A regional health authority runs forty clinics. At night its cleaners disinfect waiting rooms and corridors with hand sprayers, and breathe what they spray. It wants a self-driving mist disinfection robot that treats empty rooms alone and returns to charge. It buys by open tender: the price ceiling is public, and each bid is judged on the table below.

The liquid is water-based: hypochlorous acid or 3% hydrogen peroxide. Cleaners will overfill the robot, and no spill may reach its electrics. What clogs in daily use must be reachable without tools. The emergency stop follows ISO 13850.

The docks are already installed. Each has two sprung electrodes, 36 mm apart, 10 mm high, centred 45 mm above the floor and reaching out 40 mm, at 29.4 V. Hand chargers have an M12 T-coded plug.

The maker has an ordinary machine and sheet-metal shop with a paint line and an assembly hall. Outside firms supply castings, extrusions, mouldings, printed parts, circuit boards and catalogue parts.

| Need | Target |
|---|---|
| Volume | 300 a year |
| Liquid carried | 16 L (16 kg) |
| Supply; draw at work | 24 V; 145 W |
| Running time | 5 h |
| Mist output | at least 1.5 L/h |
| Mist outlet above floor | at least 1.3 m |
| Width; height | at most 600; 1,650 mm |
| Aisle for turning round | 800 mm |
| Mass, empty | at most 60 kg |
| Travel speed | at least 0.5 m/s |
| Stop from full speed, supply cut, level floor | within 0.25 m |
| Ramp, full | 5% |
| Dip under one wheel | 10 mm, still driving |
| Door sill | 10 mm |
| Push at 1 m height | 50 N without falling |
| Price | at most 15,000 euros, tooling recovered on the first 300 |

# The design

## What a full robot asks of the floor

At the limits the robot weighs 60 + 16 = 76 kg. A 5% ramp then takes 37 N, rolling at 2% takes 15 N and a start at 0.3 m/s² takes 23 N. That is 75 N, or 38 N on each of two driven wheels. The other hard cases are a floor that drops under one wheel, a stop without current, and a push high on a narrow body.

## Turning where it stands

Driven wheels at the back with castors in front are simple, but an axle 150 mm behind the centre of a 282 mm radius body sweeps 432 mm. That is 864 mm across, too much for the aisle. I put both driven wheels on the centre line, 372 mm apart, with four castors around them. The robot then turns inside its own 564 mm circle.

Each wheel is a 165 mm hub motor rated 5 N m. The need is 38 N × 0.0825 m = 3.1 N m. An inline gearmotor of about 150 mm would hit the battery, whose side is only 88 mm from the tyre.

## Keeping both tyres on the floor

With six rigid contacts, a dip leaves a driven wheel hanging. So the castors carry the body, and each driven wheel slides on its own two posts, 12 mm down and 10 mm up. Two springs press with 80 N each. With 31 N of wheel and carrier, a tyre carries 191 N. The pair's rate is 5.1 N/mm, so a 10 mm dip leaves 140 N, and 38 N of drive then needs a friction of 0.27.

The tyre stands 42 mm outside the posts. Plain bushes 55 mm long at a friction of 0.2 would hold back 2 × 0.2 × 191 × 42/55 = 58 N, which is 11 mm of spring travel. I use ball bushes on 10 mm hardened shaft. The carriers are milled aluminium, with both bush seats reamed in one set-up so that they stay parallel.

## Weight kept low, and cheap

Chassis, deck and upper plate are laser-cut steel of 6, 4 and 4 mm. Aluminium would save mass that I want near the floor, and it costs more. The chassis plate alone is about 7 kg. The battery lies on it, between the wheels; it is 245 mm long and reaches forward, where the chassis is free.

I would also like the tank down there. But the space under the deck is 100 mm high and 195 mm in radius, which is 12 L even with nothing else in it. The tank therefore stands above the electrics, on aluminium slot profile, and spills need their own way out.

## Making mist within 84 W

Computer, screen, lidar, brakes and contactor take 33 W. I allow 28 W for traction, sensors and conversion, which leaves 84 W for mist. Air-blast nozzles need a compressor, which I expect to exceed that. An ultrasonic atomizer takes 70 W for 2 L/h, with 14 W for fan, pump and valve.

Its discs want a steady 40 mm of liquid. In the tank the level would fall by some 245 mm, so the atomizer gets its own basin above. A pump feeds the basin, and an overflow lip 34 mm above the discs holds the level, with about 6 mm of flow over it. Condensate drips back into the basin, and the surplus falls to the tank. A valve that is open without current empties the basin at shutdown.

The fan blows the fog round a splash plate, up a 65 mm mast and out of eight 11 mm nozzles. At 30 m³/h they discharge at 11 m/s, which costs about 73 Pa, and half as much again at their sharp inlets. At half its free flow the fan should give about 100, so slightly less than 30 m³/h will flow; this is to be tested.

## Where an overfill goes

The tank is HDPE, rotationally moulded in one piece, with 1.5° of draft both ways from its parting. Welded sheet would put long seams under the sloshing liquid. An overflow pipe inside spills at about 17 L into a catch pan above the electrics, and a downpipe leads out under the chassis.

Leads cross the pan in a chimney 22 mm high. The pan's rim is 17 mm above its floor, so a blocked pan runs over at the rim first. That could still wet the electrics. So the pan has a second outlet on its other side, 28 mm across, with its own downpipe. It still runs over if both are blocked, so they must stay clear: the pan still needs a float switch that warns before it brims. Behind the tank the leads climb from a drip loop. Tank, basin and their pipes are PP and HDPE, the mast is PVC and its head ASA. PP, HDPE and PVC withstand both liquids; atomizer and head are to be soaked in them.

## Covers that 300 robots can pay for

I allow 60,000 euros for an injection mould for a body shell 700 mm high: 200 euros a robot for one piece. So the large covers are vacuum-formed ABS, which asks for draft, rounded corners and routed openings. The torso's open sides are closed by flat laser-cut sheets, which need no tool.

The blocks and lugs bonded inside the covers are injection moulded; the shell blocks alone come to 2,400 a year. Some odd shapes needed once per robot, such as the pan's sump, are sintered nylon.

## Seeing and stopping

The lidar looks out of a 28 mm slot between base and skirt. It sits 140 mm ahead of the centre, with the slot's posts behind it. Drop sensors in the same slot see a stair edge 0.31 m ahead of the trailing front castor wheels.

The stop button opens a contactor in hardware. The motors lose supply and spring brakes close, 4 N m each, or 97 N at the floor. From 0.6 m/s, 76 kg stops in 0.14 m, plus 0.06 m for a 0.1 s delay.

## Building and servicing it

Battery, motor driver and wheels go on the chassis, then deck and base cover. The upper plate follows with its electronics, legs and pan. Then come tank, basin, torso shells, side panels and rear skirt, and last the mast, strainer and filler cap. The main fuse closes the job.

The mast's foot plugs a 96 mm opening in the basin's lid. Pulled out by hand, it gives access to atomizer and air filter. A strainer lifts out of the filler. The rear skirt comes off by two screws behind a hatch and bares the control board. The battery slides out forwards once the base cover is lifted and the front stop is off.

## Check against the brief

- **Volume:** processes are chosen for 300 a year; the hours per robot are to be worked out.
- **Liquid:** met; 6.55 dm² × 2.61 dm up to the overflow's lip, less 0.3 L for pipes and pump, is 16.8 L against 16.
- **Supply and draw:** 24 V met; 145 W to be measured.
- **Running time:** met by calculation at a steady 145 W. 24 V × 38 Ah = 912 Wh gives 6.3 h, and 5.0 h when the pack has aged to 80%, less what the cut-off at 22 V leaves in it. Once that is measured, the pack's change must be set earlier to suit. A pack of 28 Ah would give 4.6 h when new.
- **Mist output:** rated 2 L/h; to be tested.
- **Outlet height:** met, 1.48 m against 1.3.
- **Size and aisle:** met; 564 of 600 mm wide, 1,487 of 1,650 mm high, turning in 564 of 800 mm.
- **Mass:** about 55 kg estimated; to be weighed.
- **Speed:** met; set to 0.6 m/s against 0.5, where the motors allow 1.55.
- **Stop:** 0.20 m calculated; to be tested, also on wet floors.
- **Ramp:** torque is enough, 3.1 of 5 N m; grip on damp polished stone, 38 / 191 = 0.20, to be tested.
- **Dip:** met under a driven wheel on a dry floor, with 140 N left on the tyre; under a castor to be tested.
- **Sill:** enough from standstill on a dry floor by calculation; to be tested, also at speed and on damp sills. A 50 mm castor wheel needs 1.33 times its load to climb 10 mm. Larger castors would swivel wider and so stand further in, where the robot falls sooner. Instead, the wheel springs put 191 N on each driven tyre. At 71 kg the front pair, if it carries half of the castors' load, then has (697 − 382) / 2 = 158 N on it and needs 1.33 × 158 = 210 N, a friction of 0.55. That is more than the 121 N of rated drive, but the motors' peak of 12 N m gives 291 N. With 147 N on each tyre it would need 268 N, a friction of 0.91. The driven wheels climb after it with 191 N × 0.039 m = 7.5 N m each, at a friction of 0.54. The stronger springs take load off the castors, so how far an empty robot nods in an emergency stop is to be tested.
- **Push:** I estimate that it falls at a little over 50 N when empty and pushed backwards just after reversing; to be tested. It starts to lean at about 17 N, because the castors must swivel inside the base and carry only 540 − 382 = 158 N when it is empty. A safe margin is therefore missed. The base must grow toward the 600 mm allowed, with its castors further out: the 18 mm left on each side add 540 N × 0.018 m / 1 m = 10 N. Cover, chassis, bumper rail and dock contacts have to be worked out anew for that. The model below doesn't have the wider base yet; it must, before the robot is released.
- **Docks and chargers:** met; plain contact faces lie open from 36 to 55 mm, for electrodes at 40 to 50, and 28 mm inside the cover, for a reach of 40; the socket is M12 T-coded.
- **Spills and ISO 13850:** to be tested and assessed. The red button still needs the standard's yellow ground on the white shell.
- **Tool-free access:** met for atomizer, air filter and strainer, though 96 mm is tight for a large hand. The pump is workshop work; the strainer's 0.3 mm mesh guards its 4 mm slots.
- **Price:** not costed; parts, hours and tooling must be summed before a bid. Formed covers, flat side panels and steel plates serve it.
- **Alone in empty rooms:** not shown; software must find the dock, and stop the mist when someone comes in.

One more weakness is the bumper. Even a stop from 0.1 m/s takes about 14 mm, which would use up a safety edge of that thickness. So the edge is 35 mm deep: it trips within 5 mm, and 35 − 5 − 14 = 16 mm are left when the robot has stopped. It leaves the castors (600 − 564) / 2 = 18 mm by which the base may grow on each side. From 0.6 m/s the stop takes 0.20 m, so lidar and ultrasonic sensors must still see the obstacle first. How far the edge gives, and the blow at 0.6 m/s if they miss someone, are to be tested. The edge can't take up 0.20 m, so unless that blow proves harmless a safety-rated scanner must replace the lidar.

design.py (build123d, millimetres) builds the pieces and their assembly, and ends with product, the parts list, where each made piece names the folder of its shop programs. Its other words: bodies: what moves as one, the first standing still; joins: how the copies of a body hold; joints: a tree, each at 0 in the pose drawn; after: joints that move first; holds_by: the pair that keeps a setting, or hand, or load; flexible: thin and springy; stops: copies that meet at the end of a range; rolls: how it runs on the floor; springs: their two ends; cables: drawn only; order: each copy with the way it comes from, and how far; show: about six seconds of the product at work; comes_out: pulls right out; along: threaded on before the wire is fixed; carries: the load of its use; yearly: how many are made in a year; spec: the ratings, loads, sizes and flows of such a product; drives: what moves each axis; tools: tool points with their payload. Part 1 of 5:

FILE: design.py
"""Mist disinfection robot: a differential-drive base, a torso with tank and atomizer, and a mast with a saucer head."""
import math
from functools import cache
from math import asin, atan, cos, degrees, radians, sin, sqrt, tan

from build123d import *


# ---------------------------------------------------------------- outside: base
COVER_R, COVER_BOTTOM, COVER_KNEE, COVER_TOP = 250, 55, 85, 166
COVER_DRAFT, COVER_ARC = 3, 144
COVER_WALL = 3
BAND_Z, BAND_L, BAND_H, BAND_T = 96, 312, 28, 1.5
RANGER_ANGLES, RANGER_PITCH, SLEEVE_D = (-66, -33, 0, 33, 66), 22, 23
RANGER_HOLE, RANGER_CAN = 18, 15
GAUGE_Z, GAUGE_EARS = 147, 56
GAUGE_STUD = 14  # M14 x 1
SOCKET_Z, DUST_CAP_D, DUST_CAP_TAB = 122, 19, 16
SOCKET_D, SOCKET_NOSE = 16, 15  # M12 T-coded power socket, IEC 61076-2-111, with a panel thread M16 x 1.5
BEACON_HOLES, BEACON_D = (-14.5, 0, 14.5), 3
BUMPER_R, BUMPER_BOTTOM, BUMPER_TOP, BUMPER_SWEEP = 282, 36, 66, 208
LINER_R, LINER_FLAT, LINER_TOP, LINER_WALL = 212.5, 201, 182.9, 2.9  # it stays inside the cover's rim, so that the cover lifts off over it
LINER_SEAT = LINER_TOP + 0.05  # the formed top comes out a little thick under its screws
LINER_LIP, LINER_DRAFT = 3, 10  # its rim is turned down, so that it trims square
RIM_CORD, RIM_SQUEEZE = 4, 1.2  # sponge cord in the corner between cover and liner
SKIRT_R, SKIRT_BOTTOM, SKIRT_LEAN = 208, 211, 20
SKIRT_WALL = 2.8
SKIRT_STRIP, SKIRT_STRIP_Z = (20, 90, 3), 240  # the skirt parts at its sides, like the shells; a strip backs each seam
MOULD_WALL, DRAFT, PIN_DRAFT, INSERT_D, INSERT_L = 2.5, 1, 0.6, 5, 8  # moulded pieces
CORNER_R = 1.5  # inside the corners of sill and head funnel, and one wall more outside
SADDLE_Y, SADDLE_H, SADDLE_LOW = 160, 82, 344
TRIM_LAP, TRIM_R = 7, 164.3
HATCH_W, HATCH_H, HATCH_R, HATCH_Z, HATCH_T, HATCH_LAP = 160, 118, 17, 294, 2.2, 10
HATCH_SLANT = 50
LOCK_Z, LOCK_D, LOCK_SEAT = 317, 19, 3
LOCK_FLATS, LOCK_PLAY, CAM_L, CAM_W = 16, 0.3, 35, 16  # cam lock 19, in its double-D hole
KEEPER, KEEPER_LAND, KEEPER_FROM = (24, 10, 2.2), 8, 30  # the ramp that the cam climbs

# ---------------------------------------------------------------- outside: torso, mast and head
BODY_TOP, BODY_X = 1046, 166
CREST = ((300, 8), (160, 62), (434, 20))  # side outline from the top down: radius, degrees
BELLY_Z, BELLY_R, BELLY_TURN = 555, 260, 22
CROWN_R, EDGE_R, EDGE_X = 2000, 52, 120
SHELL_WALL = 2.7
SEAM = 0.4  # between the shells' trimmed edges
LAP, LAP_FRONT, LAP_WEB, GUTTER = (308, 22, 5), 10, 12, (6, 3)  # strip under the seam across the top
NOTCH_X, NOTCH_Y, NOTCH_Z, NOTCH_R = 110, 75, 375, 9  # way for legs and harness
PANEL_T, PANEL_X, PANEL_INSET = 3, 162.5, 38
PANEL_SCREW_Z, PANEL_TOP_SCREW = (498, 688, 907), 996
VENT_L, VENT_BOTTOM, VENT_PITCH, VENT_COUNT, VENT_WIDE, VENT_FINE = 120, 552, 12, 10, 6, 3
KNOB_Y, KNOB_Z, KNOB_D = 92, 655, 40
PULL_Z, PULL_D, PULL_H = 903, 10, 10
SILL_X, SILL_TOP, SILL_RIM, SILL_SCREW_Z, SILL_SEAT = 191, 458, 422, 434, 3
SILL_PEG, SILL_PEG_D, TAP_WINDOW, TAP_WINDOW_Z = (62, 436), 4.4, (64, 36, 10), 404  # the left sill comes off by its screw, and bares the drain tap
SILL_PEG_HOLE, SILL_PEG_SLOT = 4.5, 6.5  # one peg stands in a hole, the other in a slot that takes up the scatter of their distance
SILL_LAND = 1.5  # its rim ends square all round, without a feather edge
FACE_Y, FACE_Z, FACE_TILT = 204, 942, 6
FACE_ROWS = ((0, 228, 98), (-23, 256, 124), (-45, 267, 133), (-90, 272, 142))  # depth, width, height
FACE_FLOOR, FACE_SPRUE, FACE_WINDOW = 2, 7, (214, 76)
LENS_W, LENS_H, LENS_T = 218, 89, 3
EYE_W, EYE_H, EYE_PITCH = 22, 63, 124
EYE_BOARD, EYE_BOARD_HOLES, EYE_BOARD_DEPTH = (156, 66), (72, 50), 16
CHEST_Z, STOP_Z, STOP_HOLE = 834, 840, 16.2
PINHOLE_X, PINHOLE_Z = -138, 775
PAD_LOW, PAD_HIGH, PAD_X, POD_FLARE = (214, 922), (96, 1040), 125, 7
SCREEN_W, SCREEN_H, SCREEN_T, PICTURE = 246, 170, 5, (192, 120)
SCREEN_WINDOW, SCREEN_HOLES = (220, 134), (180, 147)
SCREEN_GASKET = (2, 1.4)  # closed-cell EPDM sponge, free and fitted
MAST_D, MAST_TOP, HEAD_NECK = 65, 1398, 6
MAST_WALL, MAST_BOTTOM = 2.5, 985
COLLAR_D, COLLAR_RISE = 132, 2.5
MAST_HOLE = 112  # with the mast pulled out, a hand reaches air filter and atomizer through it
HEAD_D, HEAD_RIM, HEAD_TOP = 216, 1442, 1487
NOZZLES, NOZZLE_PCD, NOZZLE_D, NOZZLE_H, NOZZLE_BORE = 8, 104, 18, 2, 11
HEAD_SPIGOT, NOZZLE_STEM, NOZZLE_L = 28, 14, 6
GROOVE_Z, GROOVE_SWEEP, GROOVE_H = 1461, 72, 2.5
FILLER_X, FILLER_D, FILLER_TOP, CAP_D, CAP_H = 92, 25, 1053, 30, 11
CAP_SPIGOT, CAP_DEPTH, CAP_HOLLOW, CAP_VENT = 20.6, 12, (10, 18), 1.5
CAP_GROOVE, CAP_GROOVE_W = 16.6, 3.4  # O-ring 16 x 2.5, squeezed by 12%
CAP_GRIP_Z, CAP_GRIP = (2, 5.5), (2, 0.8)  # grooves for the fingers
FILLER_MOUTH, STRAINER = (21, 20), (17, 80)  # the strainer hangs on the step under the cap: diameters and depths
FILLER_SEAL, SEAL_T, SEAL_GRIP = 38, 2, 0.5  # rubber collar round the filler; it is stretched on, and pressed onto the shells

# ---------------------------------------------------------------- inside: running gear
CHASSIS_R, CHASSIS_Z, CHASSIS_T = 240, 70, 6
EDGE_BREAK = 0.3  # on the bumper's rail and the chassis' rim and wheel wells, where a hand lifts the robot
WHEEL_D, WHEEL_W, TRACK = 165, 46, 372  # 6.5 inch hub motor
WELL_PLAY, WELL_R = 5, 20  # round each tyre
MOTOR_PCD, MOTOR_PILOT = 36, 16  # hub motor flange, 4 x M6
CARRIER_X, CARRIER_T, CARRIER_W, LUG_W, LUG_DROP = 156, 24, 116, 50, 25
GUIDE_Y, GUIDE_D, DROOP, BUMP, STOP_T = 43, 10, 12, 10, 2  # hardened shaft 10 h6
BUSH_D, BUSH_L, BUSH_SPAN, BUSH_GROOVE, BUSH_ROOT = 19, 55, 44, 1.3, 18  # ball bush LM10L, in a seat 19 H7
CIRCLIP_T, SHIM_D, SHIM_T, SEAT_T = 1.2, 26, 1, 2  # circlip DIN 471 and shim DIN 988; flange of the spring's seat
BRAKE_D, BRAKE_Z = 72, (27, 42.5)  # spring-applied brake inside the hub motor
SPRING_D, SPRING_WIRE, SPRING_COILS, SPRING_FREE = 24, 2, 6, 65
LEAD_NOTCH = (107, 28)  # in the chassis, for the leads of motor and brake as the wheel drops: from, width
FRONT_CASTOR, REAR_CASTOR = (90, -174), (125, 160)  # as far out as they can swivel inside the bumper and the cover
LOCK_WASHER, PAN_WASHER = (10, 1.8, 0.7), (9, 2.35, 0.8)  # under the screws of castors and catch pan: diameter, width, thickness
CLIFF_R, CLIFF_ANGLES, CLIFF_LEAN = 176, (-48, -18, 18, 48, 180), 55  # drop sensors: they look out of the lidar's slot, over the bumper, at the floor 490 from the centre
CLIFF, CLIFF_SCREW, CLIFF_LEADS = (34, 16, 18), 22, [(92, y) for y in (-34, -17, 0)]
POST_X, POST_Y, POST_AF, POST_THREAD, STUD_L = 85, 98, 14, 14, 13
DECK_R, DECK_Z, DECK_FLAT, PLATE_T, BRACKET_T = 195, 176, 160, 4, 3
UPPER_R, UPPER_Z = 194, 230
HARNESS_Y, HARNESS_D = 120, 44
EDGE_ANGLE, EDGE_LEAD_R, EDGE_LEAD_Z, EDGE_LEAD_D = -100, 229, 46, 6  # the safety edge's lead leaves through the rail, and rises straight behind it
BATTERY, BATTERY_Y, SHEET_T, BATTERY_PLUG = (150, 245, 80), -32.5, 2, (52, 16, 66)  # with the blue cover lifted the pack slides out to the front; its plugs: from the middle, depth, height
STRAP_W, STRAP_FOOT, STRAP_SCREW, STRAP_PLAY = 60, 100, (91, 18), 1
STOP_H, STOP_FOOT, STOP_SCREW = 44, 21, (18, 14)  # an angle with a pad before and behind the pack
PAD_T, PAD_SET = 10, 6.8  # foam pads, free and fitted
DRIVER_Y, CONTACTOR_AT, CHARGE_AT, MINUS_AT, BOND_AT = 163, (103, 165), (-110, 138), (112, 121), (116, 72)
DOCK_Y, DOCK, DOCK_SCREW_X, CONTACT, CONTACT_X = 212, (80, 16, 34), 32, (30, 30), 18
CONTACT_SCREW = (7, 9)  # from a contact's middle: the heads lie behind the cover, and the dock's electrodes meet a plain face under its rim
RAIL_R, RAIL_H, BRACKET_ANGLES = 244, 17, (-92, -62, -42, -12, 12, 42, 62, 92)
BRACKET_W, BUMPER_T, BRACKET_SCREW = 40, 4, (224, 10)
COVER_BLOCK_R, COVER_BLOCK_ANGLES = 228, (-130, -50, 50, 130)
SKIRT_BLOCK_R, SKIRT_BLOCK_ANGLES = 178, (-60, -33, 33, 60)
SKIRT_LUG_R, SKIRT_LUG_ANGLES = 181, (-162, 162, -112, 112)  # the first two are screwed down through the hatch, the others rest on the plate
LINER_SCREW = 120
LIDAR_Y, LIDAR_HOLES = -140, 40
COMPUTER_Y, CONVERTER_X, SWITCH_AT, FUSE_AT = -45, 140, (-52, 136), (52, 136)
REGULATOR_AT, BRANCH_AT, RELEASE_AT = (-140, -20), (-108, 120), (0, 162)
BOARD, BOARD_Y, BOARD_HOLES, BOARD_LIFT = (160, 80), 53, (150, 70), 6
# Bought boxes: length, width and height, and the pitch of their foot holes
DRIVER, COMPUTER, CONVERTER = (110, 86, 32, 120, 60), (120, 96, 36, 132, 70), (58, 56, 28, 70, 0)
CONTACTOR, MAIN_SWITCH, FUSE_HOLDER = (40, 30, 42, 52, 0), (30, 36, 40, 41, 0), (30, 26, 24, 41, 0)
CHARGE_GUARD, MINUS_BAR = (58, 30, 24, 70, 0), (58, 24, 16, 70, 0)
REGULATOR, BRANCH_FUSES, RELEASE = (74, 56, 32, 86, 0), (30, 24, 22, 41, 0), (30, 30, 22, 41, 0)
DRIVER_SOCKETS, COMPUTER_SOCKETS, SOCKET_INSET, SOCKET_LIFT = 6, 5, 6, 9

# ---------------------------------------------------------------- inside: frame and mist unit
PROFILE, LEG_X, LEG_Y, UPRIGHT_Y = 20, 95, 60, 124  # slot profile 20 x 20, slot 6
SHELF_Z, SHELF_T, SHELF_Y, TOP_SHELF_Z = 445, 5, 134, 789
TANK_RAIL_Z, TANK_RAIL, RAIL_GAP, RAIL_PAD_X, TIE_HOLES = 660, (322, 30, 5), 10, 75, (6, 14, 9)  # tie holes: size, pitch, count
BLOCK_Z, BLOCK_H, BLOCK_W, TAB_T, BOSS_D, BOSS_H = (585, 720), 30, 34, 3, 10, 11.5
TRAY, TRAY_H, TRAY_WALL = (257, 275), 20, 2.6  # its rim centres the tank
SPILL_AT, SPILL_Z, OUTLET_AT = (-88, 24), (318, 718), (73, 0)  # overflow pipe and outlet in the tank's floor; it spills at 17 L
DIMPLES, DIMPLE_D, DIMPLE_DEEP, DIMPLE_HOLE, DIMPLE_DRAIN = [SPILL_AT, OUTLET_AT], 40, 6, 46, 32  # they drop through the shelf, and locate and drain the tray
TANK, TANK_R, TANK_WALL, TANK_DRAFT = (260, 278, 280), 20, 4, 1.5  # 17.8 L to the brim
TANK_LID_AT, TANK_LID_D, TANK_MOUTH, TANK_LID_PCD, PP_T = (-35, -40), 136, 100, 120, 8
TANK_GASKET, BASIN_GASKET = (3, 2), (4, 2.7)  # closed-cell EPDM sponge, free and fitted
TANK_FLANGE_T = 15  # a ring is welded into the mouth, where the mould would leave no bosses for the inserts
DRAIN_HOLE, TANK_INSERT_HOLE, TANK_INSERT_L, TANK_INSERT_HEAD = 18, (5.6, 12), 10, 9  # the hole is 0.4 under the insert's knurl
DRAIN_BORE, DRAIN_WALL, DRAIN_BEND, TAIL_L = 10, 2, 25, 18  # drain hose, and the barbed tails that it is pushed on
TAP_X, TAP_D, TAP_L, TAP_PLUG, TAP_NECK, TAP_LEVER = 140, 20, 26, 15, (16, 9), 22  # its neck is M16 x 1.5
TAP_BRACKET, TAP_SCREW = (50, 24, 14), (141, 18)  # width, flange and reach under the tap
PAN_R, PAN_Y, PAN_BAY, PAN_Z, PAN_H, PAN_WALL = 146, 82, (70, 114), 312, 20, 2.6  # catch pan between the wet torso and the electrics
LEG_SLEEVE, LEG_HOLE, PAN_SCREW_Z = (25, 2, 32), (21.6, 21.6, 2), 340  # its sleeves round the legs: box, wall, length
CHIMNEY, CHIMNEY_Y, CHIMNEY_H, PRINT_WALL = (80, 14), 8, 22, 2  # way for the leads through the pan, clear of what falls from the tray's drains
GATHER = 0.6  # the leads are drawn together to this share of their spread in the chimney
SUMP_AT, SUMP_D, SUMP_HOLE, SUMP_Z, SUMP_SOCKET = (-98, 14), 50, 54, 272, 15
DOWNPIPE_AT, DOWNPIPE_D, DOWNPIPE_WALL, DOWNPIPE_Z = (-118, 44), 20, 1.5, 40  # it ends under the chassis
SPOUT_AT, SPOUT_D, SPOUT_PIPE_AT = (116, -30), 28, (118, -53)  # the pan's second outlet, should the first be blocked
DOWNPIPES = [DOWNPIPE_AT, SPOUT_PIPE_AT]
FEED_AT, OVERFLOW_AT, VALVE_AT, TANK_FLOAT_AT, PUMP_LEAD_AT = (-22, -62), (-5, -32), (-65, -32), (-35, -14), (-62, -64)
VALVE_REACH = 40  # its coil may stop at any angle
PIPE_D, PIPE_WALL, HOSE_Z, HOSE_L, PUMP_Z, PUMP_H = 16, 2, 757, 28, 464, 50
LEAD_IN, BARB, BARB_DEEP = (2.5, 0.9), (4, 11), 0.5  # pipe ends: a taper of 20 degrees, and a waist for the hose clip
CLAMP_AT, CLAMP_W, CLAMP_L, CLAMP_SCREW, POCKET = (85, -72), 30, 56, 43, (5, 3)
BASIN_X, BASIN_D, BASIN_WALL, LID_Z, LID_T, LID_D, TIE, TIE_AF = -35, 200, 5, 970, 10, 212, 80, 10
ATOMIZER_Y, ATOMIZER_D, ATOMIZER_H, LIQUID = 38, 99, 27, 40
DISC_SINK, WEIR_HEAD = 3, 6  # the discs lie under the atomizer's top; with the pump running, the liquid stands over the overflow's lip
FAN_X, FAN_HOLES, DUCT_D, DUCT_L, BASIN_FLOAT_AT = -95, 50, 56, 55, (-60, -62)  # 60 mm fan
SOCKET_OD, SOCKET_ID, SOCKET_SPIGOT, SOCKET_H, SOCKET_BORE = 116, 100.4, 108, 28, 96
FOOT_D, FOOT_H, FOOT_FLOOR, FOOT_PCD = 100, 35, 10, 82  # the mast's foot plugs the hand hole in the basin's lid
SPLASH, SPLASH_GAP = (94, 3), 20  # it hangs under the foot, and comes out with it
ORING_Z, ORING_SEAT, ORING_W = (8, 24), 95, 4  # O-rings 94 x 3, squeezed by 10% and greased
BRACKET_FOOT, BRACKET_SCREWS, CLINCH_HOLE = 140, (147, 60), 5.4  # self-clinching nuts M4
RIVET_NUT_HEAD, RIVET_NUT_HT = 9, 1  # rivet nuts M4

# ---------------------------------------------------------------- swivel castor, as sold
CASTOR_D = 50  # wheel diameter
CASTOR_W = 20  # tread width
CASTOR_H = 70  # total height, floor to plate top
CASTOR_PL = 60  # plate length
CASTOR_PW = 60  # plate width
CASTOR_PT = 2  # plate thickness
CASTOR_HX = 48  # bolt holes apart, along the plate's length
CASTOR_HY = 48  # bolt holes apart, along its width
CASTOR_HOLE = 6.2  # bolt hole
CASTOR_OFF = 23  # axle behind the swivel axis
CASTOR_HUB = 25  # hub length, between the fork's legs
CASTOR_AXLE = 6  # axle bolt
CASTOR_T = 2  # fork sheet thickness
CASTOR_RACE = 40  # diameter of the swivel bearing
CASTOR_RH = 8  # height of the swivel bearing

# ---------------------------------------------------------------- sizes that follow
FLOOR = CHASSIS_Z + CHASSIS_T
AXLE_Z = WHEEL_D / 2
GUIDE_X = CARRIER_X - CARRIER_T / 2
BUSH_Z, CARRIER_H = FLOOR + STOP_T + DROOP, BUSH_SPAN - 2 * BUSH_GROOVE
CARRIER_Z = BUSH_Z + (BUSH_L - CARRIER_H) / 2
SPRING_Z, SPRING_TOP = CARRIER_Z + CARRIER_H + CIRCLIP_T + SHIM_T, DECK_Z - SEAT_T
SEAT_L = DECK_Z - BUSH_Z - BUSH_L - BUMP
PAN_FLOOR, RAIL_Z = PAN_Z + PAN_WALL, BUMPER_BOTTOM + 1
EDGE_HOLE_Z = EDGE_LEAD_Z - RAIL_Z
DRAIN_TOP, FOOT_Z = SHELF_Z - 4, MAST_BOTTOM - FOOT_FLOOR
TAP_Z = DRAIN_TOP - TAIL_L - DRAIN_BEND
DECK_TOP, UPPER_TOP = DECK_Z + PLATE_T, UPPER_Z + PLATE_T
SHELF_TOP, TOP_SHELF_TOP = SHELF_Z + SHELF_T, TOP_SHELF_Z + PLATE_T
UPRIGHT_X = PANEL_X - PROFILE / 2
TANK_Z = SHELF_TOP + TRAY_WALL
TANK_TOP = TANK_Z + TANK[2]
TANK_LID_TOP = TANK_TOP + TANK_GASKET[1] + PP_T
BASIN_FLOOR = TOP_SHELF_TOP + PP_T
WEIR_Z = BASIN_FLOOR + ATOMIZER_H - DISC_SINK + LIQUID - WEIR_HEAD
LID_TOP = LID_Z + LID_T
BOARD_Z = UPPER_TOP + BOARD_LIFT
STRAP_TOP, STOP_Y = FLOOR + BATTERY[2] + STRAP_PLAY + SHEET_T, BATTERY[1] / 2 + PAD_SET
DOME_R = ((HEAD_D / 2) ** 2 + (HEAD_TOP - HEAD_RIM - 1) ** 2) / (2 * (HEAD_TOP - HEAD_RIM - 1))
CUT, KEEP = Mode.SUBTRACT, Mode.INTERSECT


# ---------------------------------------------------------------- features and outlines
def rod(d, z0, z1, at=((0, 0),), mode=Mode.ADD):
    with Locations(*[(x, y, (z0 + z1) / 2) for x, y in at]):
        Cylinder(d / 2, z1 - z0, mode=mode)


def block(x0, x1, y0, y1, z0, z1, mode=Mode.ADD):
    with Locations(((x0 + x1) / 2, (y0 + y1) / 2, (z0 + z1) / 2)):
        Box(x1 - x0, y1 - y0, z1 - z0, mode=mode)


def holes(d, at):
    with Locations(*at):
        Circle(d / 2, mode=CUT)


def boss(d, z0, z1, at=((0, 0),), mode=Mode.ADD, draft=DRAFT):
    """d across at z0, and narrower by the draft at z1."""
    slim = d / 2 - abs(z1 - z0) * tan(radians(draft))
    with Locations(*[(x, y, (z0 + z1) / 2) for x, y in at]):
        Cone(*((d / 2, slim) if z1 > z0 else (slim, d / 2)), abs(z1 - z0), mode=mode)


def outline(*points, on=Plane.XZ):
    with BuildSketch(on) as sketch:
        with BuildLine():
            Polyline(*points, close=True)
        make_face()
    return sketch.sketch


def hexagon(af, z=0):
    with BuildSketch(Plane.XY.offset(z)) as sketch:
        RegularPolygon(af / 2, 6, major_radius=False)
    return sketch.sketch


def four(x, y, at=(0, 0)):
    return [(at[0] + i * x, at[1] + j * y) for i in (-1, 1) for j in (-1, 1)]


def bearing(r, angle):
    """The point at radius r, so many degrees round from the front."""
    return r * sin(radians(angle)), -r * cos(radians(angle))


def about(points, origin):
    return [(x - origin[0], y - origin[1]) for x, y in points]


def plan(place, points):
    return [tuple((place * Pos(p)).position)[:2] for p in points]


def feet(box, at):
    return sorted({(at[0] + i * box[3] / 2, at[1] + j * box[4] / 2) for i in (-1, 1) for j in (-1, 1)})


def side_arcs():
    """The torso's side outline, from top to bottom: centre, radius, first and last angle from upright."""
    arcs, y, z, a = [], 0, BODY_TOP, 0
    for r, turn in (*CREST, (BELLY_R, BELLY_TURN), (None, 90 - BELLY_TURN)):
        r, z = r or y / sin(radians(a)), BELLY_Z if a == 90 else z
        centre = (y - r * sin(radians(a)), z - r * cos(radians(a)))
        arcs.append((centre, r, a, a + turn))
        a += turn
        y, z = centre[0] + r * sin(radians(a)), centre[1] + r * cos(radians(a))
    return arcs


def side_line(inset=0, on=Plane.YZ):
    at = lambda c, r, a: (c[0] + (r - inset) * sin(radians(a)), c[1] + (r - inset) * cos(radians(a)))
    edges = []
    for centre, r, a, b in side_arcs():
        edges.append(Edge.make_three_point_arc(*(on.from_local_coords(at(centre, r, t)) for t in (a, (a + b) / 2, b))))
        if b == 90:
            y, z = at(centre, r, b)
            edges.append(Edge.make_line(on.from_local_coords((y, z)), on.from_local_coords((y, BELLY_Z))))
    return Wire(edges)


def side_face(inset, on=Plane.YZ):
    line = side_line(inset, on)
    return Face(Wire([*line.edges(), Edge.make_line(line @ 1, line @ 0)]))


@cache
def torso(inset=0):
    """The rear half of the torso, or the room inside its shell: a crowned section swept along the side outline."""
    r, a, e, deep = EDGE_R - inset, asin(EDGE_X / (CROWN_R - EDGE_R)), radians(75), 100
    edge = lambda t, s: (s * (EDGE_X + r * sin(t)), BODY_TOP - CROWN_R + (CROWN_R - EDGE_R) * cos(a) + r * cos(t))
    foot = edge(e, 1)[0] + (edge(e, 1)[1] - BODY_TOP + deep) / tan(e)
    with BuildPart() as half:
        with BuildSketch(Plane.XZ):
            with BuildLine():
                ThreePointArc(edge(a, -1), (0, BODY_TOP - inset), edge(a, 1))
                for s in (-1, 1):
                    ThreePointArc(edge(a, s), edge(e / 2, s), edge(e, s))
                Polyline(edge(e, 1), (foot, BODY_TOP - deep), (-foot, BODY_TOP - deep), edge(e, -1))
            make_face()
        sweep(path=side_line())
        extrude(side_face(deep - 5), BODY_X + 13, both=True)
    return half.part


@cache
def screen_pod(inset=0):
    """Its flanks flare from the screen toward the torso."""
    x, deep = PAD_X - inset, 240
    wide = x + deep * tan(radians(POD_FLARE))
    with BuildPart() as pod:
        with BuildSketch(Plane.YZ):
            Polygon((-20, 841), (178, 841), PAD_LOW, PAD_HIGH, (-20, PAD_HIGH[1] + 1.8), align=None)
            offset(amount=-inset) if inset else None
        extrude(amount=BODY_X, both=True)
        extrude(outline((-x, 0), (x, 0), (wide, -deep), (-wide, -deep), on=Plane(PAD * Rot(90, 0, 0))), deep, both=True, mode=KEEP)
        fillet([e for e in pod.edges() if e.center().Y > 0], 6 - inset)
    return pod.part


def cover_point(z, grow=0):
    """Radius and height on the base cover, and its lean there."""
    lean = radians(COVER_DRAFT)
    r0, z0 = COVER_R - (COVER_KNEE - COVER_BOTTOM) * tan(lean) - COVER_ARC * cos(lean), COVER_KNEE - COVER_ARC * sin(lean)
    if z <= COVER_KNEE:
        return COVER_R - (z - COVER_BOTTOM) * tan(lean) + grow * cos(lean), z + grow * sin(lean), lean
    lean = asin((z - z0) / COVER_ARC)
    return r0 + (COVER_ARC + grow) * cos(lean), z0 + (COVER_ARC + grow) * sin(lean), lean


@cache
def cover_form(grow=0):
    low, knee, mid, high = (cover_point(z, grow)[:2] for z in (COVER_BOTTOM - 8, COVER_KNEE, BAND_Z + 30, COVER_TOP + 6))
    with BuildPart() as form:
        with BuildSketch(Plane.XZ):
            with BuildLine():
                Polyline(high, (0, high[1]), (0, low[1]), low, knee)
                ThreePointArc(knee, mid, high)
            make_face()
        revolve(axis=Axis.Z)
    return form.part.rotate(Axis.Z, 10)


def skirt_r(z, grow=0):
    return SKIRT_R - (z - SKIRT_BOTTOM) * tan(radians(SKIRT_LEAN)) + grow / cos(radians(SKIRT_LEAN))


def cone(grow=0, low=SKIRT_BOTTOM, high=SADDLE_LOW + 70):
    with BuildPart() as form:
        revolve(outline((0, low), (skirt_r(low, grow), low), (skirt_r(high, grow), high), (0, high)), Axis.Z)
    return form.part


def saddle():
    with BuildPart() as form:
        with BuildSketch(Plane.YZ):
            with Locations((0, SADDLE_LOW + SADDLE_H)):
                Ellipse(SADDLE_H, SADDLE_Y, rotation=90)
        extrude(amount=SKIRT_R, both=True)
    return form.part


def liner_form(inset=0, low=COVER_TOP - 2):
    knee = COVER_TOP + LINER_LIP
    with BuildPart() as form:
        with BuildSketch(Plane.XZ) as section:
            foot = LINER_R + 30 * tan(radians(LINER_DRAFT))
            Polygon((-20, knee - 30), (foot, knee - 30), (LINER_R, knee), (LINER_FLAT, LINER_TOP), (-20, LINER_TOP), align=None)
            for corner, r in ((LINER_FLAT, 10), (LINER_R, 4)):
                fillet([v for v in section.vertices() if abs(v.X - corner) < 0.01], r)
            offset(amount=-inset) if inset else None
            with Locations((LINER_R, low + 20)):
                Rectangle(2 * LINER_R, 40, mode=KEEP)
        revolve(axis=Axis.Z)
    return form.part


def tray_form(grow=0, high=TRAY_H):
    """The drip tray's hollow, grown by its wall."""
    with BuildPart() as form:
        with BuildSketch(Plane.XY.offset(TRAY_WALL - grow)):
            RectangleRounded(TRAY[0] - 6 + 1.8 * grow, TRAY[1] - 6 + 1.8 * grow, TANK_R + 0.9 * grow)
        extrude(amount=high - TRAY_WALL + grow, taper=-6)
        fillet(form.edges().group_by(Axis.Z)[0], 5 + grow)
        with BuildSketch(Plane.XY.offset(TRAY_WALL - grow)), Locations(*DIMPLES):
            Circle(DIMPLE_D / 2 + 0.9 * grow)
        extrude(amount=-DIMPLE_DEEP, taper=6)
        fillet(form.edges().group_by(Axis.Z)[0], 1 + grow)
    return form.part


@cache
def tank_form(inset=0):
    """Drafted both ways from the parting at half height."""
    with BuildPart() as half:
        with BuildSketch():
            RectangleRounded(TANK[0] - 2 * inset, TANK[1] - 2 * inset, TANK_R + 10 - inset)
        extrude(amount=TANK[2] / 2 - inset, taper=TANK_DRAFT)
        fillet(half.edges().group_by(Axis.Z)[-1], TANK_R - inset)
        mirror(about=Plane.XY)
    return half.part


def on_cover(angle, z, grow=0):
    r, z, lean = cover_point(z, grow)
    return Rot(0, 0, angle) * Plane((0, -r, z), (1, 0, 0), (0, -cos(lean), sin(lean))).location


def on_shell(z, x=0):
    """A place on the back of the torso."""
    (y0, z0), r, _, _ = side_arcs()[2]
    lean = asin(max(z - z0, 0) / r)
    return Plane((x, y0 + r * cos(lean), z), (-1, 0, 0), (0, cos(lean), sin(lean))).location


def sag(half_width, r):
    return r - sqrt(r * r - half_width ** 2)


ABOUT_FACE, UP = Rot(0, 0, 180), Rot(180, 0, 0)
SIDES = (ABOUT_FACE, Location())  # right, left
FACE = Plane((0, -FACE_Y, FACE_Z), (1, 0, 0), (0, -cos(radians(FACE_TILT)), sin(radians(FACE_TILT)))).location
PAD = Plane((0, (PAD_LOW[0] + PAD_HIGH[0]) / 2, (PAD_LOW[1] + PAD_HIGH[1]) / 2), (-1, 0, 0), (0, 1, 1)).location
LOCK = Plane((0, skirt_r(LOCK_Z), LOCK_Z), (-1, 0, 0), (0, cos(radians(SKIRT_LEAN)), sin(radians(SKIRT_LEAN)))).location * Pos(0, 0, LOCK_SEAT)
HATCH_WAY = (0, cos(radians(HATCH_SLANT)), sin(radians(HATCH_SLANT)))
LOCK_L = LOCK_SEAT + SKIRT_WALL + KEEPER[2]
SIDE = Plane((PANEL_X, 0, 0), (0, 1, 0), (1, 0, 0)).location  # the inner face of the left panel
NOZZLE_LEAN = degrees(asin(NOZZLE_PCD / 2 / DOME_R))
ON_DOME = [Rot(0, 0, 360 * k / NOZZLES) * Rot(NOZZLE_LEAN, 0, 0) * Pos(0, 0, DOME_R) for k in range(NOZZLES)]

CASTORS = [(s * x, y) for s in (-1, 1) for x, y in (FRONT_CASTOR, REAR_CASTOR)]
CASTOR_PLATES = [Pos(x, y, CHASSIS_Z) * Rot(0, 0, degrees(atan(y / x))) for x, y in CASTORS]
CLIFFS = [Rot(0, 0, a) * Pos(0, -CLIFF_R, UPPER_Z) for a in CLIFF_ANGLES]
CLIFF_EARS, EDGE_LEAD = [(s * CLIFF_SCREW, 0) for s in (-1, 1)], bearing(EDGE_LEAD_R, EDGE_ANGLE)
CLIFF_SCREWS = [p for place in CLIFFS for p in plan(place, CLIFF_EARS)]
CASTOR_SCREWS = [p for place in CASTOR_PLATES for p in plan(place, four(CASTOR_HX / 2, CASTOR_HY / 2))]
GUIDES, POSTS, LEGS, UPRIGHTS = four(GUIDE_X, GUIDE_Y), four(POST_X, POST_Y), four(LEG_X, LEG_Y), four(UPRIGHT_X, UPRIGHT_Y)
MOTOR_BOLTS = four(MOTOR_PCD / sqrt(8), MOTOR_PCD / sqrt(8))
STRAP_SCREWS, STOP_SCREWS, LINER_SCREWS = four(*STRAP_SCREW), four(STOP_SCREW[0], STOP_Y + STOP_SCREW[1], (0, BATTERY_Y)), four(LINER_SCREW, LINER_SCREW)
LOW_FEET = [*feet(DRIVER, (0, DRIVER_Y)), *feet(CONTACTOR, CONTACTOR_AT), *feet(CHARGE_GUARD, CHARGE_AT), *feet(MINUS_BAR, MINUS_AT)]
CONVERTER_PLACE, REGULATOR_PLACE = (Pos(*at, UPPER_TOP) * Rot(0, 0, 90) for at in ((CONVERTER_X, 0), REGULATOR_AT))
HIGH_FEET = [*feet(COMPUTER, (0, COMPUTER_Y)), *plan(CONVERTER_PLACE, feet(CONVERTER, (0, 0))), *plan(REGULATOR_PLACE, feet(REGULATOR, (0, 0))),
             *feet(MAIN_SWITCH, SWITCH_AT), *feet(FUSE_HOLDER, FUSE_AT), *feet(BRANCH_FUSES, BRANCH_AT), *feet(RELEASE, RELEASE_AT)]
DOCK_SCREWS = [(s * DOCK_SCREW_X, DOCK_Y) for s in (-1, 1)]
DOCK_LEADS = [(s * CONTACT_X, DOCK_Y + DOCK[1] / 2 + SHEET_T) for s in (-1, 1)]
CONTACT_HOLES = [(s * CONTACT_SCREW[0], CONTACT_SCREW[1]) for s in (-1, 1)]
BUMPER_SCREWS = [tuple((Rot(0, 0, a) * Pos(s * BRACKET_SCREW[1], -BRACKET_SCREW[0])).position)[:2] for a in BRACKET_ANGLES for s in (-1, 1)]
COVER_SCREWS = [bearing(COVER_BLOCK_R, a) for a in COVER_BLOCK_ANGLES]
SKIRT_SCREWS, LUG_SCREWS = [bearing(SKIRT_BLOCK_R, a) for a in SKIRT_BLOCK_ANGLES], [bearing(SKIRT_LUG_R, a) for a in SKIRT_LUG_ANGLES[:2]]
LIDAR_SCREWS = four(LIDAR_HOLES / 2, LIDAR_HOLES / 2, (0, LIDAR_Y))
BOARD_SCREWS = four(BOARD_HOLES[0] / 2, BOARD_HOLES[1] / 2, (0, BOARD_Y))
TIES = four(TIE, TIE, (BASIN_X, 0))
CLAMPS = [CLAMP_AT, (-CLAMP_AT[0], -CLAMP_AT[1])]
CLAMP_SCREWS = [(x, y + s * CLAMP_SCREW) for x, y in CLAMPS for s in (-1, 1)]
TANK_SCREWS = [bearing(TANK_LID_PCD / 2, 60 * k + 30) for k in range(6)]
FAN_SCREWS, SPLASH_SCREWS = four(FAN_HOLES / 2, FAN_HOLES / 2, (FAN_X, 0)), [bearing(FOOT_PCD / 2, 120 * k) for k in range(3)]
TAP_SCREWS, SILL_PEGS = [(TAP_SCREW[0], s * TAP_SCREW[1]) for s in (-1, 1)], [(s * SILL_PEG[0], SILL_PEG[1]) for s in (-1, 1)]
PANEL_SCREWS = [*[(s * UPRIGHT_Y, z) for z in PANEL_SCREW_Z for s in (-1, 1)], (0, PANEL_TOP_SCREW)]
PORTS = [FEED_AT, OVERFLOW_AT, VALVE_AT]
RAIL_SCREWS, RAIL_PADS = ([(s * x, 0) for s in (-1, 1)] for x in (UPRIGHT_X, RAIL_PAD_X))


# ---------------------------------------------------------------- chassis and running gear
@cache
def make_chassis_plate():
    with BuildPart() as plate:
        with BuildSketch():
            Circle(CHASSIS_R)
            for s in (-1, 1):
                with Locations((s * TRACK / 2, 0)):
                    RectangleRounded(WHEEL_W + 2 * WELL_PLAY, WHEEL_D + 2 * WELL_PLAY, WELL_R, mode=CUT)
                with Locations((s * (GUIDE_X + 6), 0)):
                    RectangleRounded(CARRIER_T + 36, LUG_W + 4, 3, mode=CUT)
                with Locations((s * GUIDE_X, 0)):
                    RectangleRounded(2 * (GUIDE_X - LEAD_NOTCH[0]), LEAD_NOTCH[1], 3, mode=CUT)
            holes(6.6, POSTS)
            holes(5.5, GUIDES + COVER_SCREWS)
            holes(4.5, DOCK_SCREWS)
            holes(6, CASTOR_SCREWS)
            holes(5, STRAP_SCREWS + STOP_SCREWS)
            holes(4, [*LOW_FEET, *BUMPER_SCREWS, BOND_AT])
            holes(9, [*DOCK_LEADS, EDGE_LEAD])  # leads of the dock contacts and the safety edge
            holes(DOWNPIPE_D + 1, DOWNPIPES)
        extrude(amount=CHASSIS_T)
    return plate.part


@cache
def make_wheel_carrier():
    """About the wheel's axis, z = 0 on the motor's face; y is up."""
    low = CARRIER_Z - AXLE_Z
    with BuildPart() as carrier:
        with BuildSketch():
            with Locations((0, low + CARRIER_H / 2)):
                Rectangle(CARRIER_W, CARRIER_H)
            with Locations((0, (low - LUG_DROP) / 2)):
                Rectangle(LUG_W, low + LUG_DROP)
            fillet([v for v in vertices() if abs(v.X) < GUIDE_Y], 4.5)
            holes(6.6, MOTOR_BOLTS)
            holes(MOTOR_PILOT + 0.1, [(0, 0)])
        extrude(amount=-CARRIER_T)
        with Locations(*[Location((s * GUIDE_Y, low + CARRIER_H / 2, -CARRIER_T / 2), (90, 0, 0)) for s in (-1, 1)]):
            Cylinder(BUSH_D / 2, CARRIER_H, mode=CUT)
        chamfer([e for e in carrier.edges().filter_by(GeomType.CIRCLE) if (abs(e.radius - BUSH_D / 2) < 0.01 and e.center().Y > low + 1) or (e.radius > 8 and e.center().Z > -1)], 0.4)
    return carrier.part


@cache
def make_guide_post():
    top = DECK_Z - FLOOR
    with BuildPart() as post:
        rod(GUIDE_D, 0, top)
        chamfer(post.edges().filter_by(GeomType.CIRCLE), 0.5)
        rod(5, 0, POST_THREAD, mode=CUT)
        rod(5, top - POST_THREAD, top, mode=CUT)
    return post.part


@cache
def make_spring_seat():
    """Upside down. The spring holds it under the deck; its end stops the ball bush."""
    bore, r = GUIDE_D / 2 + 0.1, BUSH_D / 2
    with BuildPart() as seat:
        revolve(outline((bore, 0), (SHIM_D / 2, 0), (SHIM_D / 2, SEAT_T), (r, SEAT_T), (r, SEAT_L - 0.5), (r - 0.5, SEAT_L), (bore, SEAT_L)), Axis.Z)
    return seat.part


def hex_post(af, length, thread, stud=False):
    with BuildPart() as post:
        extrude(hexagon(af), length)
        rod(thread, length - POST_THREAD, length, mode=CUT)
        if stud:
            revolve(outline((0, 0), (2.2, 0), (2.2, -2), (3, -2), (3, 0.8 - STUD_L), (2.2, -STUD_L), (0, -STUD_L)), Axis.Z)
        else:
            rod(thread, 0, POST_THREAD, mode=CUT)
    return post.part


@cache
def make_deck_post():
    return hex_post(POST_AF, DECK_Z - FLOOR, 6)


@cache
def make_slot_post():
    return hex_post(POST_AF, UPPER_Z - DECK_TOP, 6, stud=True)


@cache
def make_tie_post():
    return hex_post(TIE_AF, LID_Z - TOP_SHELF_TOP, 5)


@cache
def tube(d, wall, length):
    with BuildPart() as pipe:
        with BuildSketch():
            Circle(d / 2)
            Circle(d / 2 - wall, mode=CUT)
        extrude(amount=length)
    return pipe.part


def make_spring():
    return tube(SPRING_D, SPRING_WIRE, SPRING_TOP - SPRING_Z)


def make_stop_washer():
    return tube(20, 5.2, STOP_T)  # stretched onto its post


@cache
def make_deck():
    with BuildPart() as deck:
        with BuildSketch():
            Circle(DECK_R)
            Rectangle(2 * DECK_FLAT, 3 * DECK_R, mode=KEEP)
            holes(6.6, POSTS)
            holes(5.5, GUIDES)
            holes(4, LINER_SCREWS)
            holes(HARNESS_D, [(0, HARNESS_Y)])
            holes(DOWNPIPE_D + 2, DOWNPIPES)
        extrude(amount=PLATE_T)
    return deck.part


@cache
def make_upper_plate():
    with BuildPart() as plate:
        with BuildSketch():
            Circle(UPPER_R)
            holes(6.6, POSTS)
            holes(5.5, LEGS + SKIRT_SCREWS)
            holes(3.4, LIDAR_SCREWS)
            holes(4, HIGH_FEET + LUG_SCREWS)
            holes(3, CLIFF_SCREWS)
            holes(9, CLIFF_LEADS)
            holes(4.2, BOARD_SCREWS)
            holes(HARNESS_D, [(0, HARNESS_Y)])
            holes(DOWNPIPE_D + 2, DOWNPIPES)
            holes(14, [(0, LIDAR_Y)])
        extrude(amount=PLATE_T)
    return plate.part


def bent_strip(points, t, width):
    """Sheet bent along a centre line in XZ, inner radius one thickness, width along y."""
    with BuildPart() as strip:
        with BuildSketch(Plane.XZ):
            with BuildLine():
                FilletPolyline(*points, radius=1.5 * t)
            trace(line_width=t)
        extrude(amount=width / 2, both=True)
    return strip.part


@cache
def make_battery_stop():
    """Its foot lies on z = 0, and points to +x, away from the pack."""
    t = BRACKET_T
    with BuildPart() as stop:
        add(bent_strip([(STOP_FOOT, t / 2), (t / 2, t / 2), (t / 2, STOP_H)], t, STRAP_W))
        rod(5.5, 0, t, [(STOP_SCREW[1], s * STOP_SCREW[0]) for s in (-1, 1)], CUT)
    return stop.part


@cache
def make_battery_strap():
    """Upside down: its crown lies on z = 0. The pack slides through it."""
    t, x, z = SHEET_T, BATTERY[0] / 2 + STRAP_PLAY + SHEET_T / 2, STRAP_TOP - FLOOR - SHEET_T / 2
    with BuildPart() as strap:
        add(bent_strip([(-STRAP_FOOT, z), (-x, z), (-x, t / 2), (x, t / 2), (x, z), (STRAP_FOOT, z)], t, STRAP_W))
        rod(5.5, z - t, z + t, STRAP_SCREWS, CUT)
    return strap.part


@cache
def pad(length, width):
    with BuildPart() as foam:
        with BuildSketch():
            RectangleRounded(length, width, 3)
        extrude(amount=PAD_T)
    return foam.part


def make_battery_pad():
    return pad(STRAP_W - 4, STOP_H - 12)


def make_clamp_pad():
    return pad(CLAMP_W - 2, CLAMP_L - 12)


@cache
def make_dock_block():
    w, t, h = DOCK
    with BuildPart() as dock:
        block(-w / 2, w / 2, -t / 2, t / 2, -h, 0)
        rod(4, -POST_THREAD, 0, about(DOCK_SCREWS, (0, DOCK_Y)), CUT)
        with Locations(*[Location((s * CONTACT_X + x, 0, CONTACT[1] / 2 - h + z), (90, 0, 0)) for s in (-1, 1) for x, z in CONTACT_HOLES]):
            Cylinder(2, t, mode=CUT)
    return dock.part


@cache
def make_dock_contact():
    with BuildPart() as contact:
        with BuildSketch():
            RectangleRounded(*CONTACT, 3)
            holes(4.5, CONTACT_HOLES)
        extrude(amount=SHEET_T)
    return contact.part


@cache
def make_bumper_rail():
    with BuildPart() as rail:
        with BuildSketch(Plane.XZ), Locations((RAIL_R + BRACKET_T / 2, RAIL_H / 2)):
            RectangleRounded(BRACKET_T, RAIL_H, EDGE_BREAK)  # the cut edges are brushed round
        revolve(axis=Axis.Z, revolution_arc=BUMPER_SWEEP)
        with Locations(Rot(0, 0, BUMPER_SWEEP / 2 + EDGE_ANGLE) * Location((RAIL_R, 0, EDGE_HOLE_Z), (0, 90, 0))):
            Cylinder(EDGE_LEAD_D / 2, 4 * BRACKET_T, mode=CUT)
    return rail.part


@cache
def make_bumper_bracket():
    """Upside down; x runs outward from its screws."""
    t, x = BUMPER_T, sqrt(RAIL_R ** 2 - BRACKET_W ** 2 / 4) - BRACKET_SCREW[0] - BUMPER_T / 2
    with BuildPart() as bracket:
        add(bent_strip([(-8, t / 2), (x, t / 2), (x, CHASSIS_Z - BUMPER_BOTTOM - 4)], t, BRACKET_W))
        rod(4.5, 0, t, [(0, s * BRACKET_SCREW[1]) for s in (-1, 1)], CUT)
    return bracket.part


# ---------------------------------------------------------------- covers of the base
RANGER_EYES = [(s * RANGER_PITCH / 2, 0) for s in (-1, 1)]
GAUGE_SCREWS = [(s * GAUGE_EARS / 2, 0) for s in (-1, 1)]

RANGER_HOLES = [(on_cover(a, BAND_Z) * Pos(p), RANGER_HOLE) for a in RANGER_ANGLES for p in RANGER_EYES]
BEACONS = [(on_cover(180 + a, BAND_Z), BEACON_D) for a in BEACON_HOLES]
COVER_HOLES = [*RANGER_HOLES, *BEACONS, (on_cover(180, GAUGE_Z), GAUGE_STUD + 0.2), (on_cover(180, SOCKET_Z), SOCKET_D + 0.2),
               *[(on_cover(180, GAUGE_Z) * Pos(p), 2.2) for p in GAUGE_SCREWS]]


def pierce(wall_holes):
    for place, d in wall_holes:
        with Locations(place):
            Cylinder(d / 2, 24, mode=CUT)


@cache
def make_base_cover():
    with BuildPart() as cover:
        add(cover_form())
        add(cover_form(-COVER_WALL), mode=CUT)
        rod(3 * COVER_R, COVER_BOTTOM, COVER_TOP, mode=KEEP)
        pierce(COVER_HOLES)
    return cover.part


def band(side, wall_holes):
    with BuildPart() as strip:
        with BuildSketch(Plane.XZ):
            with Locations((0, BAND_Z)):
                SlotOverall(BAND_L, BAND_H)
        extrude(amount=side * 2 * COVER_R)
        add(cover_form(BAND_T), mode=KEEP)
        add(cover_form(0.1), mode=CUT)
        pierce(wall_holes)
    return strip.part


@cache
def make_front_band():
    return band(1, RANGER_HOLES[2:8])


@cache
def make_rear_band():
    return band(-1, BEACONS)


def hanger(r, z, skin, hollow, insert=True):
    """A tab that lies on a plate at z, and a flap that is bonded into the cover below it."""
    low, top, slim = z - 16, z + TAB_T, 20 * tan(radians(DRAFT))
    with BuildPart() as piece:
        extrude(outline((-15, low), (15, low), (15 - slim, top), (slim - 15, top), on=Plane.XZ.offset(r - 10)), 50, dir=(0, -1, 0))
        add(skin, mode=KEEP)
        add(hanger_core(z, hollow), mode=CUT)
        if insert:
            boss(BOSS_D, z + 1, z + BOSS_H, [(0, -r)])
            rod(INSERT_D, z, z + INSERT_L, [(0, -r)], CUT)  # a brass insert is moulded in
        else:
            rod(5, z, top, [(0, -r)], CUT)
    return piece.part


def hanger_core(z, hollow):
    return split(hollow, Plane.XY.offset(z), Keep.BOTTOM, mode=Mode.PRIVATE)


@cache
def make_cover_block():
    return hanger(COVER_BLOCK_R, FLOOR, cover_form(-COVER_WALL - 0.05), cover_form(-COVER_WALL - MOULD_WALL))


@cache
def make_skirt_block():
    return hanger(SKIRT_BLOCK_R, UPPER_TOP, cone(-SKIRT_WALL - 0.05), cone(-SKIRT_WALL - MOULD_WALL, SKIRT_BOTTOM - 10))


@cache
def make_skirt_lug():
    return hanger(SKIRT_LUG_R, UPPER_TOP, cone(-SKIRT_WALL - 0.05), cone(-SKIRT_WALL - MOULD_WALL, SKIRT_BOTTOM - 10), insert=False)


@cache
def make_slot_liner():
    with BuildPart() as liner:
        add(liner_form())
        add(liner_form(LINER_WALL), mode=CUT)
        for d, at in ((HARNESS_D + 8, [(0, HARNESS_Y)]), (DOWNPIPE_D + 4, DOWNPIPES), (19, POSTS), (12, GUIDES), (4.5, LINER_SCREWS)):
            rod(d, DECK_Z, LINER_TOP + 1, at, CUT)
    return liner.part


def hatch_outline(inset):
    with BuildSketch(Plane.XZ) as sketch:
        with Locations((0, HATCH_Z)):
            RectangleRounded(HATCH_W - 2 * inset, HATCH_H - 2 * inset, HATCH_R - inset)
    return sketch.sketch


@cache
def make_front_skirt():
    """Built facing +y, like the rear half."""
    with BuildPart() as skirt:
        add(cone())
        add(cone(-SKIRT_WALL), mode=CUT)
        add(saddle(), mode=CUT)
        block(-COVER_R, COVER_R, SEAM / 2, COVER_R, 0, SHELF_Z, KEEP)
    return skirt.part


@cache
def make_rear_skirt():
    """It slides off to the rear, and bares the control board."""
    with BuildPart() as skirt:
        add(make_front_skirt())
        extrude(hatch_outline(HATCH_LAP), SKIRT_R, dir=(0, 1, 0), mode=CUT)
    return skirt.part


@cache
def make_skirt_strip():
    width, length, t = SKIRT_STRIP
    with BuildPart() as strip:
        with BuildSketch(), Locations((0, length / 2)):
            RectangleRounded(width, length, 4)
        extrude(amount=t)
    return strip.part


def double_d(d, flats, on=Plane.XY):
    with BuildSketch(on) as sketch:
        Circle(d / 2)
        Rectangle(flats, 2 * d, mode=KEEP)
    return sketch.sketch


def tongue_root():
    z = HATCH_Z - HATCH_H / 2 + HATCH_LAP + 0.3
    return skirt_r(z, -SKIRT_WALL - 0.3), z


@cache
def make_hatch():
    """It drops in on a slant: a tongue hooks behind the opening's lower edge, a lug meets the upper one, two ribs the sides."""
    x, top, (y, z), (_, dy, dz) = HATCH_W / 2 - HATCH_LAP - 0.3, HATCH_Z + HATCH_H / 2 - HATCH_LAP - 0.3, tongue_root(), HATCH_WAY
    lug = skirt_r(top)
    with BuildPart() as guides:
        for s in (-1, 1):
            block(s * (x - 0.6) - 0.6, s * (x - 0.6) + 0.6, 0, SKIRT_R, z + 12, top - 12)
        add(cone(-1.8), mode=CUT)
        with BuildPart(mode=Mode.PRIVATE) as hooks:
            extrude(outline((y + 6 * dy, z + 6 * dz), (y - 5 * dy, z - 5 * dz), (y - 5 * dy - 2, z - 5 * dz + 1.6), (y + 6 * dy - 2, z + 6 * dz + 1.6), on=Plane.YZ), 10, both=True)
            extrude(outline((lug + dy, top + dz), (lug - 2 * dy, top - 2 * dz), (lug + 2, top - 2 * dz - 0.2), on=Plane.YZ), 10, both=True)
            extrude(outline((-8, y + 8), (8, y + 8), (5, 0), (-5, 0), on=Plane.XY), SHELF_Z, dir=(0, 0, 1), mode=KEEP)
        add(hooks.part)
        add(cone(1), mode=KEEP)
    with BuildPart() as hatch:
        extrude(hatch_outline(0), SKIRT_R, dir=(0, 1, 0))
        add(cone(HATCH_T + 0.05), mode=KEEP)
        add(cone(0.05), mode=CUT)
        add(guides.part)
        with Locations(LOCK):
            boss(33, -LOCK_SEAT, 0, draft=50)
            boss(31, -LOCK_SEAT - 2, -LOCK_SEAT, mode=CUT, draft=45)
        slant = LOCK_SEAT * tan(radians(SKIRT_LEAN))  # the lock's hole is drawn along y
        extrude(double_d(LOCK_D + LOCK_PLAY + slant, LOCK_FLATS + LOCK_PLAY, Plane(LOCK).offset(-LOCK_SEAT / 2)), LOCK_L, dir=(0, 1, 0), both=True, mode=CUT)
    return hatch.part


@cache
def make_lock_keeper():
    """In the lock's coordinates. It is bonded inside the skirt, over the opening; the cam rides up it and draws the hatch tight."""
    (w, h, t), land = KEEPER, KEEPER_LAND / 2
    with BuildPart() as keeper:
        extrude(outline((-w / 2, 0), (-w / 2, 0.8 - LOCK_L), (-land, -LOCK_L), (land, -LOCK_L), (w / 2, 0.8 - LOCK_L), (w / 2, 0), on=Plane.XZ.offset(-KEEPER_FROM)), h, dir=(0, 1, 0))
        add(LOCK.inverse() * cone(-SKIRT_WALL - 0.05), mode=KEEP)
    return keeper.part


@cache
def make_waist_trim():
    """One on each half of the skirt: it laps over the upper edge, and follows the torso."""
    low = SADDLE_LOW - 2 * TRIM_LAP
    with BuildPart() as trim:
        add(cone(MOULD_WALL + 0.05, low))
        add(cone(0.05, low), mode=CUT)
        add(saddle().moved(Pos(0, 0, -TRIM_LAP)), mode=KEEP)
        rod(2 * TRIM_R, low, SHELF_Z, mode=KEEP)
        block(-COVER_R, COVER_R, SEAM / 2, COVER_R, 0, SHELF_Z, KEEP)
        add(torso(-0.5), mode=CUT)
    return trim.part


# ---------------------------------------------------------------- covers of the torso
SCREEN_SCREWS = four(SCREEN_HOLES[0] / 2, SCREEN_HOLES[1] / 2)
CHEST_HOLES = [(on_shell(CHEST_Z) * Pos(p), RANGER_HOLE) for p in RANGER_EYES]
BACK_HOLES = [(on_shell(STOP_Z), STOP_HOLE), (on_shell(PINHOLE_Z, PINHOLE_X) * Pos(0, 0, -8), 4),
              *[(PAD * Pos(p), 3.4) for p in SCREEN_SCREWS]]


def half_shell(outside, room, filler_x):
    with BuildPart() as shell:
        add(outside)
        add(room, mode=CUT)
        block(-BODY_X, BODY_X, SEAM / 2, 300, 300, BODY_TOP + 10, KEEP)
        with BuildSketch(Plane.XZ):
            with Locations((0, NOTCH_Z - 35)):
                RectangleRounded(2 * NOTCH_X, 70, NOTCH_R)
        extrude(amount=-NOTCH_Y, mode=CUT)
        rod(MAST_HOLE, BODY_TOP - 12, BODY_TOP + 1, mode=CUT)
        rod(FILLER_D + 1, BODY_TOP - 12, BODY_TOP + 1, [(filler_x, 0)], CUT)
    return shell.part


@cache
def make_front_shell():
    """Built facing +y, like the rear shell."""
    with BuildPart() as shell:
        add(half_shell([torso()], [torso(SHELL_WALL)], -FILLER_X))
        with BuildSketch(Plane.XZ):
            with Locations((0, FACE_Z)):
                SlotOverall(*FACE_WINDOW)
        extrude(amount=-FACE_Y, mode=CUT)
        pierce(CHEST_HOLES)
    return shell.part


def screen_cut():
    """The screen's window as seen from behind, along y."""
    with BuildSketch(Plane.XZ) as sketch:
        with Locations((0, PAD.position.Z - SHELL_WALL / sqrt(8))):
            RectangleRounded(SCREEN_WINDOW[0], (SCREEN_WINDOW[1] + SHELL_WALL) / sqrt(2), 3)
    return sketch.sketch


@cache
def make_rear_shell():
    with BuildPart() as shell:
        add(half_shell([torso(), screen_pod()], [torso(SHELL_WALL), screen_pod(SHELL_WALL)], FILLER_X))
        extrude(screen_cut(), PAD_LOW[0], mode=CUT, dir=(0, 1, 0))
        pierce(BACK_HOLES)
    return shell.part


def under_top(inset):
    """The torso's hollow along the seam, so far under the shells' inner faces."""
    with BuildPart() as room:
        add(torso(SHELL_WALL + 0.05 + inset))
        block(-BODY_X, BODY_X, 0, MAST_HOLE, BODY_TOP - 50, BODY_TOP, KEEP)
        mirror(about=Plane.XZ)
    return room.part


@cache
def make_seam_strip():
    """It is bonded in the rear shell and bears the front one; its gutter leads what comes through the seam away to the sides."""
    (length, width, t), passes = LAP, ((0, MAST_HOLE + 2), (FILLER_X, FILLER_D + 3))
    with BuildPart() as gutter:
        block(-BODY_X, BODY_X, -GUTTER[0] / 2, GUTTER[0] / 2, BODY_TOP - 45, BODY_TOP)
        add(under_top(GUTTER[1]), mode=CUT)
    with BuildPart() as strip:
        with BuildSketch(Plane.XY.offset(BODY_TOP)):
            with Locations((0, width / 2 - LAP_FRONT)):
                Rectangle(length, width)
            for x, d in passes:  # it runs round behind the mast and the filler
                with Locations((x, 0)):
                    Circle(d / 2 + LAP_WEB)
                    Circle(d / 2, mode=CUT)
                    Rectangle(d, d, align=(Align.CENTER, Align.MAX), mode=CUT)
            with Locations((0, -LAP_FRONT)):
                Rectangle(length, MAST_HOLE, align=(Align.CENTER, Align.MAX), mode=CUT)
        extrude(amount=-45)
        add(under_top(0), mode=KEEP)
        add(under_top(t), mode=CUT)
        add(gutter.part, mode=CUT)
    return strip.part


@cache
def make_screen_gasket():
    with BuildPart() as gasket:
        with BuildSketch():
            RectangleRounded(SCREEN_W - 2, SCREEN_H - 10, 3)
            RectangleRounded(*SCREEN_WINDOW, 6, mode=CUT)
            holes(4.5, SCREEN_SCREWS)
        extrude(amount=SCREEN_GASKET[0])
    return gasket.part


def make_filler_seal():
    return tube(FILLER_SEAL, (FILLER_SEAL - FILLER_D + SEAL_GRIP) / 2, SEAL_T)


def corner_room(inset):
    """The torso's hollow at a shell block, up to so far from the uprights."""
    return split(torso(SHELL_WALL + 0.05 + inset).moved(Pos(0, 0, -BLOCK_Z[1])), Plane.YZ.offset(PANEL_X - PROFILE - inset), Keep.BOTTOM, mode=Mode.PRIVATE)


@cache
def make_shell_block():
    """An angle with a rib: its flange is bonded in a shell's corner, its tab lies on an upright's inner face."""
    x, y, h, slim = PANEL_X - PROFILE, UPRIGHT_Y - 9, BLOCK_H / 2, BLOCK_W * tan(radians(DRAFT))
    with BuildPart() as rib:
        extrude(outline((x - 1, UPRIGHT_Y), (x - 8, UPRIGHT_Y), (x - BLOCK_W + 4, 200), (x - 1, 200), on=Plane.XY), 2, both=True)
        extrude(outline((x, -1.1), (x, 1.1), (x - BLOCK_W, 0.6), (x - BLOCK_W, -0.6)), 200, dir=(0, 1, 0), mode=KEEP)
        add(corner_room(1), mode=KEEP)
    with BuildPart() as piece:
        extrude(outline((x - BLOCK_W, -h), (x + 1, slim - h), (x + 1, h - slim), (x - BLOCK_W, h), on=Plane.XZ.offset(-y)), 100, dir=(0, 1, 0))
        add(corner_room(0), mode=KEEP)
        add(corner_room(TAB_T), mode=CUT)
        add(rib.part)
        with Locations(Location((x, UPRIGHT_Y, 0), (0, -90, 0))):
            boss(BOSS_D, 1, BOSS_H)
            rod(INSERT_D, 0, INSERT_L, mode=CUT)  # a brass insert is moulded in
    return piece.part
